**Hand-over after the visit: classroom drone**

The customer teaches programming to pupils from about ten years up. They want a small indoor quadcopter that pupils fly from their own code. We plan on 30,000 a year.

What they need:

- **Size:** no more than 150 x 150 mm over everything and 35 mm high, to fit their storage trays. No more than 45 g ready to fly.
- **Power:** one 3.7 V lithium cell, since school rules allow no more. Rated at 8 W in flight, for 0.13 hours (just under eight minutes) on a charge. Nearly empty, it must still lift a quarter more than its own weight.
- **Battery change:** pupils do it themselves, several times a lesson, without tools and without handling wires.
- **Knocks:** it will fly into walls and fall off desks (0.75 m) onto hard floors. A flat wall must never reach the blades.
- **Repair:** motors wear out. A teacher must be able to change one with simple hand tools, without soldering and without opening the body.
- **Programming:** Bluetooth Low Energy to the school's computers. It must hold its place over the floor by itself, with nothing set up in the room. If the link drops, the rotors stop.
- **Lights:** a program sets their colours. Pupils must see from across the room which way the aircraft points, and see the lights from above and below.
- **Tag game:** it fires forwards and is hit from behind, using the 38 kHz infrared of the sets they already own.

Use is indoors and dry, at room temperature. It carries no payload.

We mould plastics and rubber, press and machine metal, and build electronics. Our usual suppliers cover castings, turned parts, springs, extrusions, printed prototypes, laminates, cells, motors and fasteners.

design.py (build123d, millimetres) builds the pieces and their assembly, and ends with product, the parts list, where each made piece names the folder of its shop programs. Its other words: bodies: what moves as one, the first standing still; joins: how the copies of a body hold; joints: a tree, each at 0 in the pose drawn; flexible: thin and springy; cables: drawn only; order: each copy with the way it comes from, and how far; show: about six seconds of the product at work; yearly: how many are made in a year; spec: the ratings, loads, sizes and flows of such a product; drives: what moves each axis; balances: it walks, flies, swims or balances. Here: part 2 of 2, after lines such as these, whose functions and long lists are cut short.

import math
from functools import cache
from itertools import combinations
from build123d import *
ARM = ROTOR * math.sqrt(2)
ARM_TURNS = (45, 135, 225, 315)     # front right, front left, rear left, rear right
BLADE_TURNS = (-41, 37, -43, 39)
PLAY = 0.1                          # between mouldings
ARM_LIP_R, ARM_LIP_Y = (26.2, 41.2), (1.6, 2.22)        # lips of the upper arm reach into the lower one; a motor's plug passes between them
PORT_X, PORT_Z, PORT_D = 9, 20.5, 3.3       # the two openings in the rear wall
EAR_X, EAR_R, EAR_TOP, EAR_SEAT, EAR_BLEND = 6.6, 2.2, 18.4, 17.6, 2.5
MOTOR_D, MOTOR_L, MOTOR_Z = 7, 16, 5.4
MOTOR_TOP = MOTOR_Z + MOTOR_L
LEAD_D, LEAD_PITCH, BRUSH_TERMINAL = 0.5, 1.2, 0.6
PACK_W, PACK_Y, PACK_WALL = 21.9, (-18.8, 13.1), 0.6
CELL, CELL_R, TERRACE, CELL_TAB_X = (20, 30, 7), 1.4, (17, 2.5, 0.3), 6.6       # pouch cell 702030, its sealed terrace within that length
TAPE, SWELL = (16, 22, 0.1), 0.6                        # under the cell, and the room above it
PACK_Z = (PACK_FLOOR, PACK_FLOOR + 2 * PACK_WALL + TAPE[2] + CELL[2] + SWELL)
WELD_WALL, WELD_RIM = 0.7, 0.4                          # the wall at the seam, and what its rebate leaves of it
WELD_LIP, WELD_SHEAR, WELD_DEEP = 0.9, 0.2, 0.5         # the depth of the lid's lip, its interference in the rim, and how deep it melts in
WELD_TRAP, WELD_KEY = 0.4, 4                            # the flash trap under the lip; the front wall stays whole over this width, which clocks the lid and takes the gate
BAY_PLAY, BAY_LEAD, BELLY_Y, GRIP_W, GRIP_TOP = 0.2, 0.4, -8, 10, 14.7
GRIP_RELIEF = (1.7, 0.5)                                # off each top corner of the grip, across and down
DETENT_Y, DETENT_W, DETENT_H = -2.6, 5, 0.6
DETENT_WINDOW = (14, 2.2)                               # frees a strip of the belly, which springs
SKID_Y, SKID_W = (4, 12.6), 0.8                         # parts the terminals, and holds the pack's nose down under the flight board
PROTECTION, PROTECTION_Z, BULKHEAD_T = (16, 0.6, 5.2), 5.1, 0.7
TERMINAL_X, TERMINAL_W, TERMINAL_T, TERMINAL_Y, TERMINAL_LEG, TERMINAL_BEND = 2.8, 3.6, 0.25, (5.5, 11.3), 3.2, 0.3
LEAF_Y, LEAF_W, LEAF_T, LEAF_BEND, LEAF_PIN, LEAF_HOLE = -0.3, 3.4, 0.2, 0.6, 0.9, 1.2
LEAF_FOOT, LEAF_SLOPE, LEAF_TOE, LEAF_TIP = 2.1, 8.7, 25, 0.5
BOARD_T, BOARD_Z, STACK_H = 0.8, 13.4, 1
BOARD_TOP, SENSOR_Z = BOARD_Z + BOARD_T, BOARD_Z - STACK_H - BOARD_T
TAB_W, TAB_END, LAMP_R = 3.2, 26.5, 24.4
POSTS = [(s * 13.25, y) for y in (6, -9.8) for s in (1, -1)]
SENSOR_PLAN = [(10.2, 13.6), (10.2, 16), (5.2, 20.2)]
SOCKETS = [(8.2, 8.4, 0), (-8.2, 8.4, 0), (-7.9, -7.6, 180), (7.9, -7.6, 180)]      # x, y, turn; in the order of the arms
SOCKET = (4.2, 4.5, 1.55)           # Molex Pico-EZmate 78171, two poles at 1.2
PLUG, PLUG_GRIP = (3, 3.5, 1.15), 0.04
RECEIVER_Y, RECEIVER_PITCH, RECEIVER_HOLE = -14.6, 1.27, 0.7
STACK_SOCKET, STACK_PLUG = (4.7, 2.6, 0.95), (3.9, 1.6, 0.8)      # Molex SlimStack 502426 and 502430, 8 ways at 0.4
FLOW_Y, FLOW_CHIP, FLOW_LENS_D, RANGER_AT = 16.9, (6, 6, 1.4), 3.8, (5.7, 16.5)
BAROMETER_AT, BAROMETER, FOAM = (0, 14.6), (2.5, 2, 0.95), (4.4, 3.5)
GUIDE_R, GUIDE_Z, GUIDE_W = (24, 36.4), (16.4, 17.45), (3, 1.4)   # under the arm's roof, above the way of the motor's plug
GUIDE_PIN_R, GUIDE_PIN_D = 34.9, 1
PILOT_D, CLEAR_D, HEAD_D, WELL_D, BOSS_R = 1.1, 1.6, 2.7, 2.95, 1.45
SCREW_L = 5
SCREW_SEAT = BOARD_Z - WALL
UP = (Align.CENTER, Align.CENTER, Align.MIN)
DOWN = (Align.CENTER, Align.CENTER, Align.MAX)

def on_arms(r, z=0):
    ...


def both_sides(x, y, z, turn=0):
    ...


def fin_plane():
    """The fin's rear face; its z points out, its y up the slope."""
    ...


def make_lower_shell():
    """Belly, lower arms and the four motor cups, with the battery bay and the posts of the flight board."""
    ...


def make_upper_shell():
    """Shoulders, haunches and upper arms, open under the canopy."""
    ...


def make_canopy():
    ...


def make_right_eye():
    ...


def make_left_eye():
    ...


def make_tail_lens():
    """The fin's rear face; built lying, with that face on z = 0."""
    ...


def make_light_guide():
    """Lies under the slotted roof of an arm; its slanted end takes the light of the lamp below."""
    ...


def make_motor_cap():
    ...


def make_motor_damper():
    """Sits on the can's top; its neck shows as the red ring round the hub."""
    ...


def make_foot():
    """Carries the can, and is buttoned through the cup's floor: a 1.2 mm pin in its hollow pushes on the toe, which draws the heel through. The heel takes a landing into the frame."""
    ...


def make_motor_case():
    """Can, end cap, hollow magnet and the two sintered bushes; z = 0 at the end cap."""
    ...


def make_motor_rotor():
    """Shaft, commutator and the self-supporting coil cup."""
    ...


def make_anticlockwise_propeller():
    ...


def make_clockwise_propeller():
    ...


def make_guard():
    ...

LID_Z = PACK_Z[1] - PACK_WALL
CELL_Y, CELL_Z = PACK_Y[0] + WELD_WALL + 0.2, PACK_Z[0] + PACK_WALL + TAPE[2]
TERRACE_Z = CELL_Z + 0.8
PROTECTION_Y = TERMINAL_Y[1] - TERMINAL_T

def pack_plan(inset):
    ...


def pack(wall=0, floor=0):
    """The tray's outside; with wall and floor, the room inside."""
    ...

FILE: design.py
@cache
def make_battery_tray():
    with BuildPart() as tray:
        add(pack())
        add(pack(WELD_WALL, PACK_WALL), mode=Mode.SUBTRACT)
        with BuildSketch(Plane.XY.offset(LID_Z)):       # the rebate of the shear joint; its bottom is the flash trap
            add(pack_plan(WELD_RIM))
            with Locations((0, PACK_Y[1])):
                Rectangle(WELD_KEY, 2 * WELD_WALL + 1, mode=Mode.SUBTRACT)
        extrude(amount=-WELD_LIP - WELD_TRAP, mode=Mode.SUBTRACT)
        with BuildSketch(Plane.YZ):     # the detent, ramped both ways
            with Locations((DETENT_Y, PACK_Z[0])):
                Polygon((-DETENT_WINDOW[1] / 2 + 0.05, 0), (-0.55, -DETENT_H), (-0.2, -DETENT_H), (DETENT_WINDOW[1] / 2 - 0.05, 0), align=None)
        extrude(amount=DETENT_W / 2, both=True)
    return tray.part


@cache
def make_battery_lid():
    with BuildPart() as lid:
        with BuildSketch(Plane.XY.offset(LID_Z)):
            add(pack_plan(0))
        extrude(amount=PACK_WALL)
        chamfer(lid.faces().sort_by(Axis.Z)[-1].edges(), 0.3)
        # the lip of the shear joint, flush with the tray's inside: its lower step finds the rebate, its upper one melts into the rim
        for inset, deep in ((WELD_RIM + 0.05, WELD_LIP), (WELD_RIM - WELD_SHEAR, WELD_DEEP)):
            with BuildSketch(Plane.XY.offset(LID_Z)):
                add(pack_plan(inset))
                add(pack_plan(WELD_WALL), mode=Mode.SUBTRACT)
                with Locations((0, PACK_Y[1])):
                    Rectangle(WELD_KEY + 2 * PLAY, 2 * WELD_WALL + 1, mode=Mode.SUBTRACT)
            extrude(amount=-deep)
        with BuildSketch(Plane.YZ):     # the grip that closes the bay's mouth
            Polygon((PACK_Y[0], LID_Z), (PACK_Y[0] + 1, LID_Z), (PACK_Y[0] + 0.9, GRIP_TOP), (PACK_Y[0] + 0.1, GRIP_TOP), align=None)
        extrude(amount=GRIP_W / 2, both=True)
        with Locations(*both_sides(GRIP_W / 2, PACK_Y[0], GRIP_TOP)):       # its corners pass under the fin's heel while the detent lifts the pack
            Box(2 * GRIP_RELIEF[0], 3, 2 * GRIP_RELIEF[1], mode=Mode.SUBTRACT)
        with BuildSketch(Plane.YZ):
            Polygon((SKID_Y[0], PACK_Z[1]), (SKID_Y[1], PACK_Z[1]), (SKID_Y[1] - 1.5, BOARD_Z - BAY_PLAY), (SKID_Y[0] + 1.5, BOARD_Z - BAY_PLAY), align=None)
        extrude(amount=SKID_W / 2, both=True)
        with BuildSketch(Plane.XY.offset(LID_Z)):       # a bulkhead parts the cell from the protection module and the terminals
            with Locations((0, PROTECTION_Y - PROTECTION[1] - BULKHEAD_T / 2)):
                Rectangle(PROTECTION[0], BULKHEAD_T)
        extrude(amount=PROTECTION_Z + 0.5 - LID_Z, taper=0.55)
        with Locations(*[(s * TERMINAL_X, TERMINAL_Y[1] - 0.35, LID_Z) for s in (1, -1)]):
            Box(TERMINAL_W + PLAY, 0.8, PACK_WALL, align=UP, mode=Mode.SUBTRACT)
    return lid.part


@cache
def make_cell():
    """Pouch cell, taped to the tray's floor, with 0.6 above it to swell; its tabs leave the terrace in front."""
    start = (Align.CENTER, Align.MIN, Align.MIN)
    with BuildPart() as cell:
        with Locations((0, CELL_Y, CELL_Z)):
            Box(CELL[0], CELL[1] - TERRACE[1], CELL[2], align=start)
        fillet(cell.edges(), CELL_R)
        with Locations((0, CELL_Y + CELL[1] - TERRACE[1] - CELL_R, TERRACE_Z)):
            Box(TERRACE[0], TERRACE[1] + CELL_R, TERRACE[2], align=start)
    return cell.part


@cache
def make_cell_tape():
    with BuildPart() as tape:
        Box(*TAPE, align=DOWN)
    return tape.part


@cache
def make_protection_module():
    """Stands over the cell's terrace; y = 0 is the face that the terminals and the tabs are joined to."""
    proud = (Align.CENTER, Align.MIN, Align.CENTER)
    with BuildPart() as module:
        Box(*PROTECTION, align=(Align.CENTER, Align.MAX, Align.MIN))
        with Locations((0, 0, 1.7)):
            Box(2.9, 1.1, 1.6, align=proud)         # the guard chip, SOT-23-6
            with GridLocations(7, 0, 2, 1):
                Box(3, 0.8, 3, align=proud)         # two double MOSFETs side by side, DFN 3 x 3
    return module.part


def strip(start, heading, steps, thickness, radius):
    """The outline of a bent strip from its middle line; steps: (straight length, degrees turned after it)."""
    at, way, left, right = Vector(*start), Vector(1, 0).rotate(Axis.Z, heading), [], []
    across = lambda d: Vector(-d.Y, d.X) * thickness / 2
    for length, turn in steps:
        for side, edges in ((1, left), (-1, right)):
            edges.append(Edge.make_line(at + across(way) * side, at + way * length + across(way) * side))
        at += way * length
        if turn:
            centre = at + Vector(-way.Y, way.X) * math.copysign(radius + thickness / 2, turn)
            for side, edges in ((1, left), (-1, right)):
                edges.append(Edge.make_three_point_arc(*(centre + (at + across(way) * side - centre).rotate(Axis.Z, turn * f) for f in (0, 0.5, 1))))
            at, way = centre + (at - centre).rotate(Axis.Z, turn), way.rotate(Axis.Z, turn)
    return Face(Wire([*left, Edge.make_line(left[-1] @ 1, right[-1] @ 1), *right, Edge.make_line(right[0] @ 0, left[0] @ 0)]))


TERMINAL_STEPS = [(TERMINAL_Y[1] - TERMINAL_Y[0] - TERMINAL_BEND - TERMINAL_T, -90), (TERMINAL_LEG - TERMINAL_BEND, 0)]


@cache
def make_battery_terminal():
    """Lies on the lid; its leg goes down to the protection module."""
    with BuildPart() as terminal:
        with BuildSketch(Plane.YZ):
            add(strip((TERMINAL_Y[0], TERMINAL_T / 2), 0, TERMINAL_STEPS, TERMINAL_T, TERMINAL_BEND))
        extrude(amount=TERMINAL_W / 2, both=True, dir=(1, 0, 0))
    return terminal.part


LEAF_STAND = BOARD_T + 0.3      # the pins, above the board's underside
LEAF_HEEL = LEAF_BEND + LEAF_T / 2
LEAF_RUN = (BOARD_Z - PACK_Z[1] - TERMINAL_T - LEAF_T - 2 * LEAF_HEEL * (1 - math.cos(math.radians(LEAF_SLOPE)))) / math.sin(math.radians(LEAF_SLOPE))
LEAF_STEPS = [(LEAF_STAND - LEAF_BEND, 90), (LEAF_FOOT, -LEAF_SLOPE), (LEAF_RUN, LEAF_SLOPE + LEAF_TOE), (LEAF_TIP, 0)]
LEAF_PINS = [(s * TERMINAL_X + k * (LEAF_W - LEAF_PIN) / 2, LEAF_Y + LEAF_T) for s in (1, -1) for k in (1, -1)]


@cache
def make_contact_leaf():
    """Its flat foot is soldered under the flight board (z = 0), and two pins through the board locate it and hold its heel; it trails forward and presses on a battery terminal with 1.2 N."""
    with BuildPart() as leaf:
        with BuildSketch(Plane.YZ):
            add(strip((0, LEAF_STAND), -90, LEAF_STEPS, LEAF_T, LEAF_BEND))
        extrude(amount=LEAF_W / 2, both=True, dir=(1, 0, 0))
        Box(LEAF_W - 2 * LEAF_PIN, 2 * (LEAF_HEEL + LEAF_T), 4, mode=Mode.SUBTRACT)
    return leaf.part


# ---- Boards and what stands on them, all

def tab(way):
    """The two corners of the tab that carries a lamp into an arm."""
    return [tuple(Vector(r, s * TAB_W / 2).rotate(Axis.Z, 45 * way))[:2] for r, s in ((TAB_END, -1), (TAB_END, 1))]


TAB_SHIFT = TAB_W / math.sqrt(2)
NOTCH = [(POSTS[2][0] + dx, POSTS[2][1] + s * CLEAR_D / 2) for dx, s in ((1.15, -1), (-CLEAR_D / 2, -1), (-CLEAR_D / 2, 1), (0.6, 1))]       # for a rear screw
# the outline keeps 0.4 from the hull all round
BOARD_HALF = [(11.2, -16.4), (12, -15.7), (15.7 - TAB_SHIFT, -15.7), *tab(-1), (14.4, TAB_SHIFT - 14.4), *NOTCH, (13.3, -6.2), (12.2, -4.4), (12.2, -2.4), (12.9, -1), (12.9, 2), (14.5, 4.4), (14.5, 7),
              (13.6, 9), (13.6, 13.6 - TAB_SHIFT), *tab(1), (11.9, 11.9 + TAB_SHIFT), (8.2, 18.6), (3.4, 20.6)]
BOARD_PLAN = BOARD_HALF + [(-x, y) for x, y in BOARD_HALF[::-1]]
SENSOR_BOARD_PLAN = SENSOR_PLAN + [(-x, y) for x, y in SENSOR_PLAN[::-1]]
BOARD_CORNER = 0.6
RECEIVER_PINS = [(s * PORT_X + k * RECEIVER_PITCH, RECEIVER_Y) for s in (1, -1) for k in (-1, 0, 1)]


@cache
def make_flight_board():
    with BuildPart() as board:
        with BuildSketch() as plan:
            Polygon(*BOARD_PLAN, align=None)
            fillet(plan.vertices(), BOARD_CORNER)
            for places, d in ((POSTS[:2], CLEAR_D), (LEAF_PINS, LEAF_HOLE), (RECEIVER_PINS, RECEIVER_HOLE)):
                with Locations(*places):
                    Circle(d / 2, mode=Mode.SUBTRACT)
        extrude(amount=BOARD_T)
    return board.part


@cache
def make_sensor_board():
    with BuildPart() as board:
        with BuildSketch() as plan:
            Polygon(*SENSOR_BOARD_PLAN, align=None)
            fillet(plan.vertices(), BOARD_CORNER)
        extrude(amount=BOARD_T)
    return board.part


@cache
def make_motor_plug(wide=PLUG[0]):
    """Keyed by its cut corners; the leads leave toward +y."""
    with BuildPart() as plug:
        with BuildSketch(Plane.XY.offset(SOCKET[2] - PLUG[2])) as plan:
            Rectangle(wide, PLUG[1])
            chamfer(plan.vertices().group_by(Axis.Y)[-1], 0.4)
        extrude(amount=PLUG[2])
    return plug.part


@cache
def make_motor_socket():
    with BuildPart() as socket:
        Box(*SOCKET, align=UP)
        add(make_motor_plug(PLUG[0] - PLUG_GRIP), mode=Mode.SUBTRACT)
        with Locations((0, SOCKET[1] / 2, 0.65)):
            Box(2, 1.2, 1, align=UP, mode=Mode.SUBTRACT)
    return socket.part


@cache
def make_infrared_receiver():
    """Stands on three legs; z = 0 is the board's top, the lens looks toward -y."""
    eye = PORT_Z - BOARD_TOP
    with BuildPart() as receiver:
        with Locations((0, 0, eye - 3)):
            Box(4, 2, 4.8, align=UP)
        with Locations((0, -1, eye)):
            Sphere(1.5, rotation=(90, 0, 0), arc_size1=0, align=None)
        with Locations((0, 0, -BOARD_T - 0.4)):
            with GridLocations(RECEIVER_PITCH, 0, 3, 1):
                Cylinder(0.25, eye, align=UP)
    return receiver.part


@cache
def make_stack_plug():
    with BuildPart() as plug:
        Box(*STACK_PLUG, align=UP)
        chamfer(plug.faces().sort_by(Axis.Z)[-1].edges(), 0.15)
    return plug.part


@cache
def make_stack_socket():
    """Hangs under the flight board, whose underside is z = 0."""
    with BuildPart() as socket:
        Box(*STACK_SOCKET, align=DOWN)
        with Locations((0, 0, -STACK_H)):
            Box(STACK_PLUG[0], STACK_PLUG[1] - PLUG_GRIP, STACK_PLUG[2], align=UP, mode=Mode.SUBTRACT)
    return socket.part


@cache
def make_flow_sensor():
    with BuildPart() as sensor:
        Box(*FLOW_CHIP, align=DOWN)
        with Locations((0, 0, -FLOW_CHIP[2])):
            Cylinder(FLOW_LENS_D / 2, 1.7, align=DOWN)
    return sensor.part


@cache
def make_barometer():
    with BuildPart() as barometer:
        Box(*BAROMETER, align=UP)
    return barometer.part


@cache
def make_barometer_foam():
    with BuildPart() as foam:
        with BuildSketch():
            Circle(FOAM[0] / 2)
        extrude(amount=FOAM[1])
    return foam.part


@cache
def make_screw():
    """Pan head, cross recess; z = 0 under the head."""
    with BuildPart() as part:
        with BuildSketch(Plane.XZ) as profile:
            Polygon((0, -SCREW_L), (0.15, -SCREW_L), (0.7, 1.1 - SCREW_L), (0.7, 0), (HEAD_D / 2, 0), (HEAD_D / 2, 1.15), (0, 1.15), align=None)
            fillet(profile.vertices().group_by(Axis.Y)[-1].sort_by(Axis.X)[-1], 0.5)
        revolve(axis=Axis.Z)
        with Locations((0, 0, 1.15)):
            with PolarLocations(0, 2, angular_range=180):
                Box(1.5, 0.35, 0.6, align=DOWN, mode=Mode.SUBTRACT)
    return part.part


# ---- The product

ROTORS = ("front right", "front left", "rear left", "rear right")
PODS = on_arms(ARM)
SHAFTS = [Location((*tuple(pod.position)[:2], 0), (0, 0, turn)) for pod, turn in zip(PODS, BLADE_TURNS)]
SOCKET_PLACES = [Location((x, y, BOARD_TOP), (0, 0, turn)) for x, y, turn in SOCKETS]
HANDS = ("Anticlockwise", "Clockwise")      # seen from above; they alternate round the arms
PROPELLERS, MOTOR_CASES, MOTOR_ROTORS = ([f"{HANDS[k % 2]} {name}-{k // 2 + 1}" for k in range(4)] for name in ("propeller", "motor case", "motor rotor"))
MOTORS = {hand: f"coreless DC motor 7 x 16 mm, {hand.lower()}, {leads} leads, 3.7 V, 50000 rpm, 2.7 A stall, sintered bushes" for hand, leads in zip(HANDS, ("white and black", "red and blue"))}
BLACK, RED = "#2c2c30 plastic", "#d8301f plastic"


def copies(name, count):
    return [f"{name}-{k + 1}" for k in range(count)]


def motor_lead(k, side):
    """From a brush terminal up beside the can, and through the arm's open channel to pole 1 (side 1) or pole 2 of the plug."""
    turn, lane = ARM_TURNS[k], side * LEAD_PITCH / 2
    along = lambda r, y, z, way: ["frame", list(Vector(r, y, z).rotate(Axis.Z, turn)), list(Vector(way).normalized().rotate(Axis.Z, turn))]
    plug, out = (SOCKET_PLACES[k] * Pos(lane, PLUG[1] / 2, 1.05)).position, Vector(0, 1).rotate(Axis.Z, SOCKETS[k][2])
    colour = (("black", "white"), ("blue", "red"))[k % 2][side > 0]       # white and red are plus, on pole 1
    inward, beside_lamp = (-1, 0, 0), -side * (ARM_LIP_Y[0] - LEAD_D / 2)
    return {"d": LEAD_D, "finish": f"{colour} plastic", "through": [
        along(ARM - BRUSH_TERMINAL / 2, -lane, MOTOR_Z - 0.4, (-1, 0, -0.5)), along(ARM - 2.1, -lane, MOTOR_Z - 1.05, inward), along(ARM - 3.78, -lane, MOTOR_Z + 0.7, (0, 0, 1)), along(ARM - 3.8, -lane, 11.6, (0, 0, 1)),
        along(ARM - 5.6, -lane, 13.4, inward), along(GUIDE_PIN_R, -lane, 13.4, inward), along(TAB_END, 0.9 * beside_lamp, 14.8, inward), along(LAMP_R - 1.2, 1.2 * beside_lamp, 15.1, inward),
        along(LAMP_R - 6, -lane, 15.4, inward), ["frame", list(plug + out * 0.8), list(-out)], ["frame", list(plug), list(-out)]]}


if __name__ == "__main__":
    assembly = Compound(children=[
        Location() * make_lower_shell(),  # Lower shell-1
        Location() * make_upper_shell(),  # Upper shell-1
        Location() * make_canopy(),  # Canopy-1
        Location() * make_right_eye(),  # Right eye lens-1
        Location() * make_left_eye(),  # Left eye lens-1
        fin_plane().location * make_tail_lens(),  # Tail lens-1
        *[place * make_light_guide() for place in on_arms(0, GUIDE_Z[0])],  # Light guide
        *[pod * make_foot() for pod in PODS],  # Foot
        *[pod * Pos(0, 0, MOTOR_Z) * make_motor_case() for pod in PODS[0::2]],  # Anticlockwise motor case
        *[shaft * Pos(0, 0, MOTOR_Z) * make_motor_rotor() for shaft in SHAFTS[0::2]],  # Anticlockwise motor rotor
        *[pod * Pos(0, 0, MOTOR_Z) * make_motor_case() for pod in PODS[1::2]],  # Clockwise motor case
        *[shaft * Pos(0, 0, MOTOR_Z) * make_motor_rotor() for shaft in SHAFTS[1::2]],  # Clockwise motor rotor
        *[pod * make_motor_damper() for pod in PODS],  # Motor damper
        *[pod * make_motor_cap() for pod in PODS],  # Motor cap
        *[shaft * make_anticlockwise_propeller() for shaft in SHAFTS[0::2]],  # Anticlockwise propeller
        *[shaft * make_clockwise_propeller() for shaft in SHAFTS[1::2]],  # Clockwise propeller
        Location() * make_guard(),  # Guard-1
        Location() * make_battery_tray(),  # Battery tray-1
        Location() * make_battery_lid(),  # Battery lid-1
        Location() * make_cell(),  # Battery cell-1
        Pos(0, CELL_Y + (CELL[1] - TERRACE[1]) / 2, CELL_Z) * make_cell_tape(),  # Cell tape-1
        Pos(0, PROTECTION_Y, PROTECTION_Z) * make_protection_module(),  # Protection module-1
        *[Pos(s * TERMINAL_X, 0, PACK_Z[1]) * make_battery_terminal() for s in (1, -1)],  # Battery terminal
        *[Pos(s * TERMINAL_X, LEAF_Y, BOARD_Z) * make_contact_leaf() for s in (1, -1)],  # Contact leaf
        Pos(0, 0, BOARD_Z) * make_flight_board(),  # Flight board-1
        *[place * make_motor_socket() for place in SOCKET_PLACES],  # Motor socket
        *[place * make_motor_plug() for place in SOCKET_PLACES],  # Motor plug
        *[Pos(s * PORT_X, RECEIVER_Y, BOARD_TOP) * make_infrared_receiver() for s in (1, -1)],  # Infrared receiver
        Pos(*BAROMETER_AT, BOARD_TOP) * make_barometer(),  # Barometer-1
        Pos(*BAROMETER_AT, BOARD_TOP) * make_barometer_foam(),  # Barometer foam-1
        Pos(0, 0, SENSOR_Z) * make_sensor_board(),  # Sensor board-1
        Pos(0, FLOW_Y, SENSOR_Z) * make_flow_sensor(),  # Optical flow sensor-1
        Pos(0, FLOW_Y, BOARD_Z) * make_stack_socket(),  # Stack socket-1
        Pos(0, FLOW_Y, SENSOR_Z + BOARD_T) * make_stack_plug(),  # Stack plug-1
        *[Pos(x, y, SCREW_SEAT) * Rot(180, 0, 0) * make_screw() for x, y in POSTS],  # Screw
        *[pod * Pos(EAR_X, 0, EAR_SEAT) * make_screw() for pod in PODS],  # Screw
    ])

TOP, BELOW = [0, 0, 1], [0, 0, -1]

product = {
    "name": "Programmable educational quadcopter drone",
    "yearly": 30000,
    "pieces": {
        "Lower shell": {"folder": "lower_shell", "material": "PA6", "finish": BLACK},
        "Upper shell": {"folder": "upper_shell", "material": "PA6", "finish": BLACK},
        "Canopy": {"folder": "canopy", "material": "ABS", "finish": BLACK},
        # lenses and guides are milky PC, so that eyes, arms and tail can show any colour; their finish is the colour that they have when lit
        "Right eye lens": {"folder": "right_eye", "material": "PC", "finish": "#ff5a64 plastic"},
        "Left eye lens": {"folder": "left_eye", "material": "PC", "finish": "#ff5a64 plastic"},
        "Tail lens": {"folder": "tail_lens", "material": "PC", "finish": "#10f0b8 plastic"},
        "Light guide": {"folder": "light_guide", "material": "PC", "finish": "#ff2a20 plastic"},
        "Foot": {"folder": "foot", "material": "silicone", "finish": RED},
        "Motor damper": {"folder": "motor_damper", "material": "silicone", "finish": RED},
        "Motor cap": {"folder": "motor_cap", "material": "PA6", "finish": BLACK},
        "Anticlockwise propeller": {"folder": "anticlockwise_propeller", "material": "PA6", "finish": "#38383e plastic"},
        "Clockwise propeller": {"folder": "clockwise_propeller", "material": "PA6", "finish": "#38383e plastic"},
        "Guard": {"folder": "guard", "material": "PA6", "finish": BLACK},
        "Battery tray": {"folder": "battery_tray", "material": "PA6", "finish": "#222224 plastic"},
        "Battery lid": {"folder": "battery_lid", "material": "PA6", "finish": "#222224 plastic"},
        "Battery terminal": {"folder": "battery_terminal", "material": "brass C260", "finish": "gold"},
        "Contact leaf": {"folder": "contact_leaf", "material": "phosphor bronze", "finish": "gold", "flexible": True},
        "Flight board": {"folder": "flight_board", "material": "FR4", "finish": "black plastic"},
        "Sensor board": {"folder": "sensor_board", "material": "FR4", "finish": "black plastic"},
        "Barometer foam": {"folder": "barometer_foam", "material": "foam", "finish": "dark grey foam"},
        **{f"{hand} motor case": {"bought": MOTORS[hand], "material": "steel", "finish": "nickel", "grams": 2.6} for hand in HANDS},
        **{f"{hand} motor rotor": {"bought": MOTORS[hand], "material": "copper", "finish": "copper", "grams": 0.4} for hand in HANDS},
        "Battery cell": {"bought": "LiPo pouch cell 702030, 3.7 V 0.3 Ah, 25C, 50C in bursts", "material": "aluminium", "finish": "aluminium", "grams": 7.5},
        "Cell tape": {"bought": "double-sided PET tape 16 x 22 x 0.1 mm", "material": "PET", "finish": "white plastic", "grams": 0.04},
        "Protection module": {"bought": "1S lithium protection module 8 A, trips at 15 A, with thermistor", "material": "FR4", "finish": "green plastic", "grams": 0.2},
        "Motor socket": {"bought": "Pico-EZmate header 78171, 2 poles, 1.2 mm, 3 A", "material": "PA6", "finish": "#e8e0c8 plastic", "grams": 0.03},
        "Motor plug": {"bought": "Pico-EZmate plug 78172, 2 poles, 1.2 mm, 3 A", "material": "PA6", "finish": "white plastic", "grams": 0.02},
        "Infrared receiver": {"bought": "infrared receiver module 38 kHz, 3 V", "material": "epoxy", "finish": "black plastic", "grams": 0.1},
        "Barometer": {"bought": "barometric pressure sensor BMP280", "material": "steel", "finish": "nickel", "grams": 0.01},
        "Optical flow sensor": {"bought": "optical flow sensor PMW3901 with lens", "material": "PC", "finish": "black plastic", "grams": 0.1},
        "Stack socket": {"bought": "SlimStack board-to-board socket 502426, 8 ways, 0.4 mm", "material": "PA6", "finish": "black plastic", "grams": 0.02},
        "Stack plug": {"bought": "SlimStack board-to-board plug 502430, 8 ways, 0.4 mm", "material": "PA6", "finish": "black plastic", "grams": 0.01},
        "Screw": {"bought": "TAPPING 1.4x5", "finish": "blackened steel"},
    },
    "bodies": {"frame": ["Lower shell-1"], **{f"{name} rotor": [MOTOR_ROTORS[k], PROPELLERS[k]] for k, name in enumerate(ROTORS)}},
    "joins": [
        ["Canopy-1", "Upper shell-1", "snap"],
        *[[lens, "Canopy-1", "glue"] for lens in ("Right eye lens-1", "Left eye lens-1", "Tail lens-1")],
        *[[guide, "Upper shell-1", "glue"] for guide in copies("Light guide", 4)],
        ["Guard-1", "Lower shell-1", "snap"],
        *[list(pair) + ["press"] for pair in zip(PROPELLERS, MOTOR_ROTORS)],
        *[list(pair) + ["press"] for pair in zip(copies("Motor plug", 4), copies("Motor socket", 4))],      # the connector's own friction lock
        ["Stack plug-1", "Stack socket-1", "press"],        # likewise
        ["Battery tray-1", "Lower shell-1", "snap"],        # a ramped detent that lets go with about 10 N
        ["Battery lid-1", "Battery tray-1", "weld"],        # ultrasonic, by the shear joint on the lid's lip
        *[["Cell tape-1", other, "glue"] for other in ("Battery cell-1", "Battery tray-1")],
        *[[terminal, other, how] for terminal in copies("Battery terminal", 2) for other, how in (("Battery lid-1", "glue"), ("Protection module-1", "solder"))],
        *[[part, "Flight board-1", "solder"] for part in (*copies("Contact leaf", 2), *copies("Motor socket", 4), *copies("Infrared receiver", 2), "Barometer-1", "Stack socket-1")],
        *[[part, "Sensor board-1", "solder"] for part in ("Optical flow sensor-1", "Stack plug-1")],
        ["Barometer foam-1", "Flight board-1", "glue"],     # by its adhesive rim, so that the sensor's vent stays open; the sensor presses into it
    ],
    "joints": [{"name": f"{name} propeller", "type": "hinge", "on": "frame", "moves": f"{name} rotor", "at": [*tuple(pod.position)[:2], MOTOR_TOP], "axis": TOP} for name, pod in zip(ROTORS, PODS)],
    # Each motor is driven one way only
    # It hovers at 17,900 rpm on 0.53 mN m. Behind the 0.11 ohm of cell, protection and contacts, it turns 24,000 rpm flat out on a full cell and 21,300 on a nearly empty one:
    # the four lift 1.8 and 1.4 times the weight.
    "drives": [{"joint": f"{name} propeller", "by": [MOTOR_CASES[k], MOTOR_ROTORS[k]], "rated": 0.0006, "peak": 0.0017, "speed": 50000 * 6, "brake": False} for k, name in enumerate(ROTORS)],
    "balances": True,
    # Rails:
    #   VBAT 3.7 V: cell, protection module, terminals, contact leaves on J1, planes of the flight board. 2.2 A in hover; 4.3 to 5.4 A flat out, at which it sags to 3.0 V at the least;
    #     9.3 A for some hundredths of a second as all four rotors start, under the cell's 15 A in bursts and the module's trip.
    #   +5V 5.0 V, 0.25 A: step-up converter U9, which holds it through that sag.
    #   +3V0 3.0 V, 60 mA: regulator U2, from +5V; through the stacking connector to the sensor board, whose regulator makes 1.8 V, 10 mA for the flow sensor.
    # Loads:
    #   Each motor, 1.4 A flat out and 2.7 A stalled: MOSFET Q1 to Q4 with its freewheel diode, socket J3 to J6, two leads through the arm.
    #     Between each MOSFET and ground lies a 10 milliohm resistor, whose voltage the controller reads through an amplifier to find a jammed rotor.
    #     All four sockets have VBAT on pole 1 and the MOSFET on pole 2, so no swap of plugs reverses a motor. Each motor turns by its own hand: red and blue leads clockwise, white and black anticlockwise.
    #   Eyes and arms, red, green and blue, 8 mA a lamp: +5V and MOSFETs Q7 to Q12. Tail lamp, red, green and blue, 16 mA: +5V and MOSFETs Q5, Q13 and Q14.
    #   Infrared emitter, 25 mA: +5V and MOSFET Q6.
    #   Gyroscope, accelerometer and barometer: I2C on the flight board. Infrared receivers: two inputs.
    #   Flow sensor (SPI) and height sensor (I2C): the stacking connector, J7 to the sensor board's J1.
    #   No brakes, encoders or stop button: the controller stops the motors on command, when a rotor jams or when the radio link is lost.
    #   A separate watchdog chip resets the controller when its pulse stays out for 0.2 s, and the gates are pulled low.
    "cables": [
        *[motor_lead(k, side) for k in range(4) for side in (-1, 1)],
        # the cell's two tabs, folded up from the terrace and welded to the front of the protection module: strips 2 wide, drawn by their thickness
        *[{"d": 0.1, "finish": "nickel", "through": [["frame", [s * CELL_TAB_X, y, z], way] for y, z, way in (
            (CELL_Y + CELL[1] - 0.2, TERRACE_Z + TERRACE[2] / 2, [0, 1, 0]), (CELL_Y + CELL[1] + 0.15, PROTECTION_Z - 0.1, TOP), (PROTECTION_Y + 0.05, PROTECTION_Z + 2, TOP), (PROTECTION_Y + 0.05, PROTECTION_Z + 4, TOP))]} for s in (1, -1)],
    ],

    # A worn motor is changed with one screw: the canopy snaps off over its plug, its propeller and cap come off, and the plug is drawn out through the arm.
    "order": [
        {"put": ["Lower shell-1"]},
        {"put": copies("Foot", 4), "from": TOP, "travel": 20},      # each on a pin in its hollow, until the heel springs out under the cup
        {"group": "sensor unit", "steps": [{"put": ["Sensor board-1"]}, {"put": ["Optical flow sensor-1"], "from": BELOW, "travel": 5}, {"put": ["Stack plug-1"], "from": TOP, "travel": 5}]},
        {"group": "flight unit", "steps": [
            {"put": ["Flight board-1"]},
            {"put": ["Stack socket-1", *copies("Contact leaf", 2)], "from": BELOW, "travel": 6},
            {"put": [*copies("Motor socket", 4), "Barometer-1", *copies("Infrared receiver", 2)], "from": TOP, "travel": 6},
            {"put": ["Barometer foam-1"], "from": TOP, "travel": 6},
            {"put": ["@sensor unit"], "from": BELOW, "travel": 8}]},
        {"put": ["@flight unit"], "from": TOP, "travel": 24},
        # each motor comes with its leads and plug, which are laid in the arm as it goes in: listed apart
        {"put": [*MOTOR_CASES, *MOTOR_ROTORS], "from": TOP, "travel": 26},
        {"put": copies("Motor plug", 4), "from": TOP, "travel": 30},
        {"group": "top", "steps": [{"put": ["Upper shell-1"]}, {"put": copies("Light guide", 4), "from": BELOW, "travel": 6}]},
        {"put": ["@top"], "from": TOP, "travel": 42},
        {"put": copies("Screw", 4), "from": BELOW, "travel": 16},
        {"put": copies("Motor damper", 4), "from": TOP, "travel": 36},
        {"put": copies("Motor cap", 4), "from": TOP, "travel": 46},
        {"put": copies("Screw", 8)[4:], "from": TOP, "travel": 56},
        {"group": "hood", "steps": [{"put": ["Canopy-1"]}, {"put": ["Right eye lens-1", "Left eye lens-1"], "from": TOP, "travel": 8}, {"put": ["Tail lens-1"], "from": list(fin_plane().z_dir), "travel": 8}]},
        {"put": ["@hood"], "from": TOP, "travel": 58},
        {"put": ["Guard-1"], "from": BELOW, "travel": 28},
        {"put": PROPELLERS, "from": TOP, "travel": 58},
        {"group": "battery", "steps": [
            {"put": ["Battery lid-1"]}, {"put": copies("Battery terminal", 2), "from": TOP, "travel": 6},
            {"put": ["Protection module-1"], "from": BELOW, "travel": 8}, {"put": ["Battery cell-1"], "from": BELOW, "travel": 8},
            {"put": ["Cell tape-1"], "from": BELOW, "travel": 4}, {"put": ["Battery tray-1"], "from": BELOW, "travel": 10}]},
        {"put": ["@battery"], "from": [0, -1, 0], "travel": 42},
    ],
    "show": [{"light": True, "seconds": 0.5},
             *[{"move": {f"{name} propeller": (ccw, -cw)[k % 2] for k, name in enumerate(ROTORS)}, "seconds": seconds, "steady": True}
               for ccw, cw, seconds in ((360, 360, 1), (2160, 2160, 2), (3960, 3240, 1.5), (5040, 5040, 1.5))]],
    "spec": {"size": [133, 133, 29], "grams": 37, "volts": 3.7, "watts": 8, "run_hours": 0.13},
}
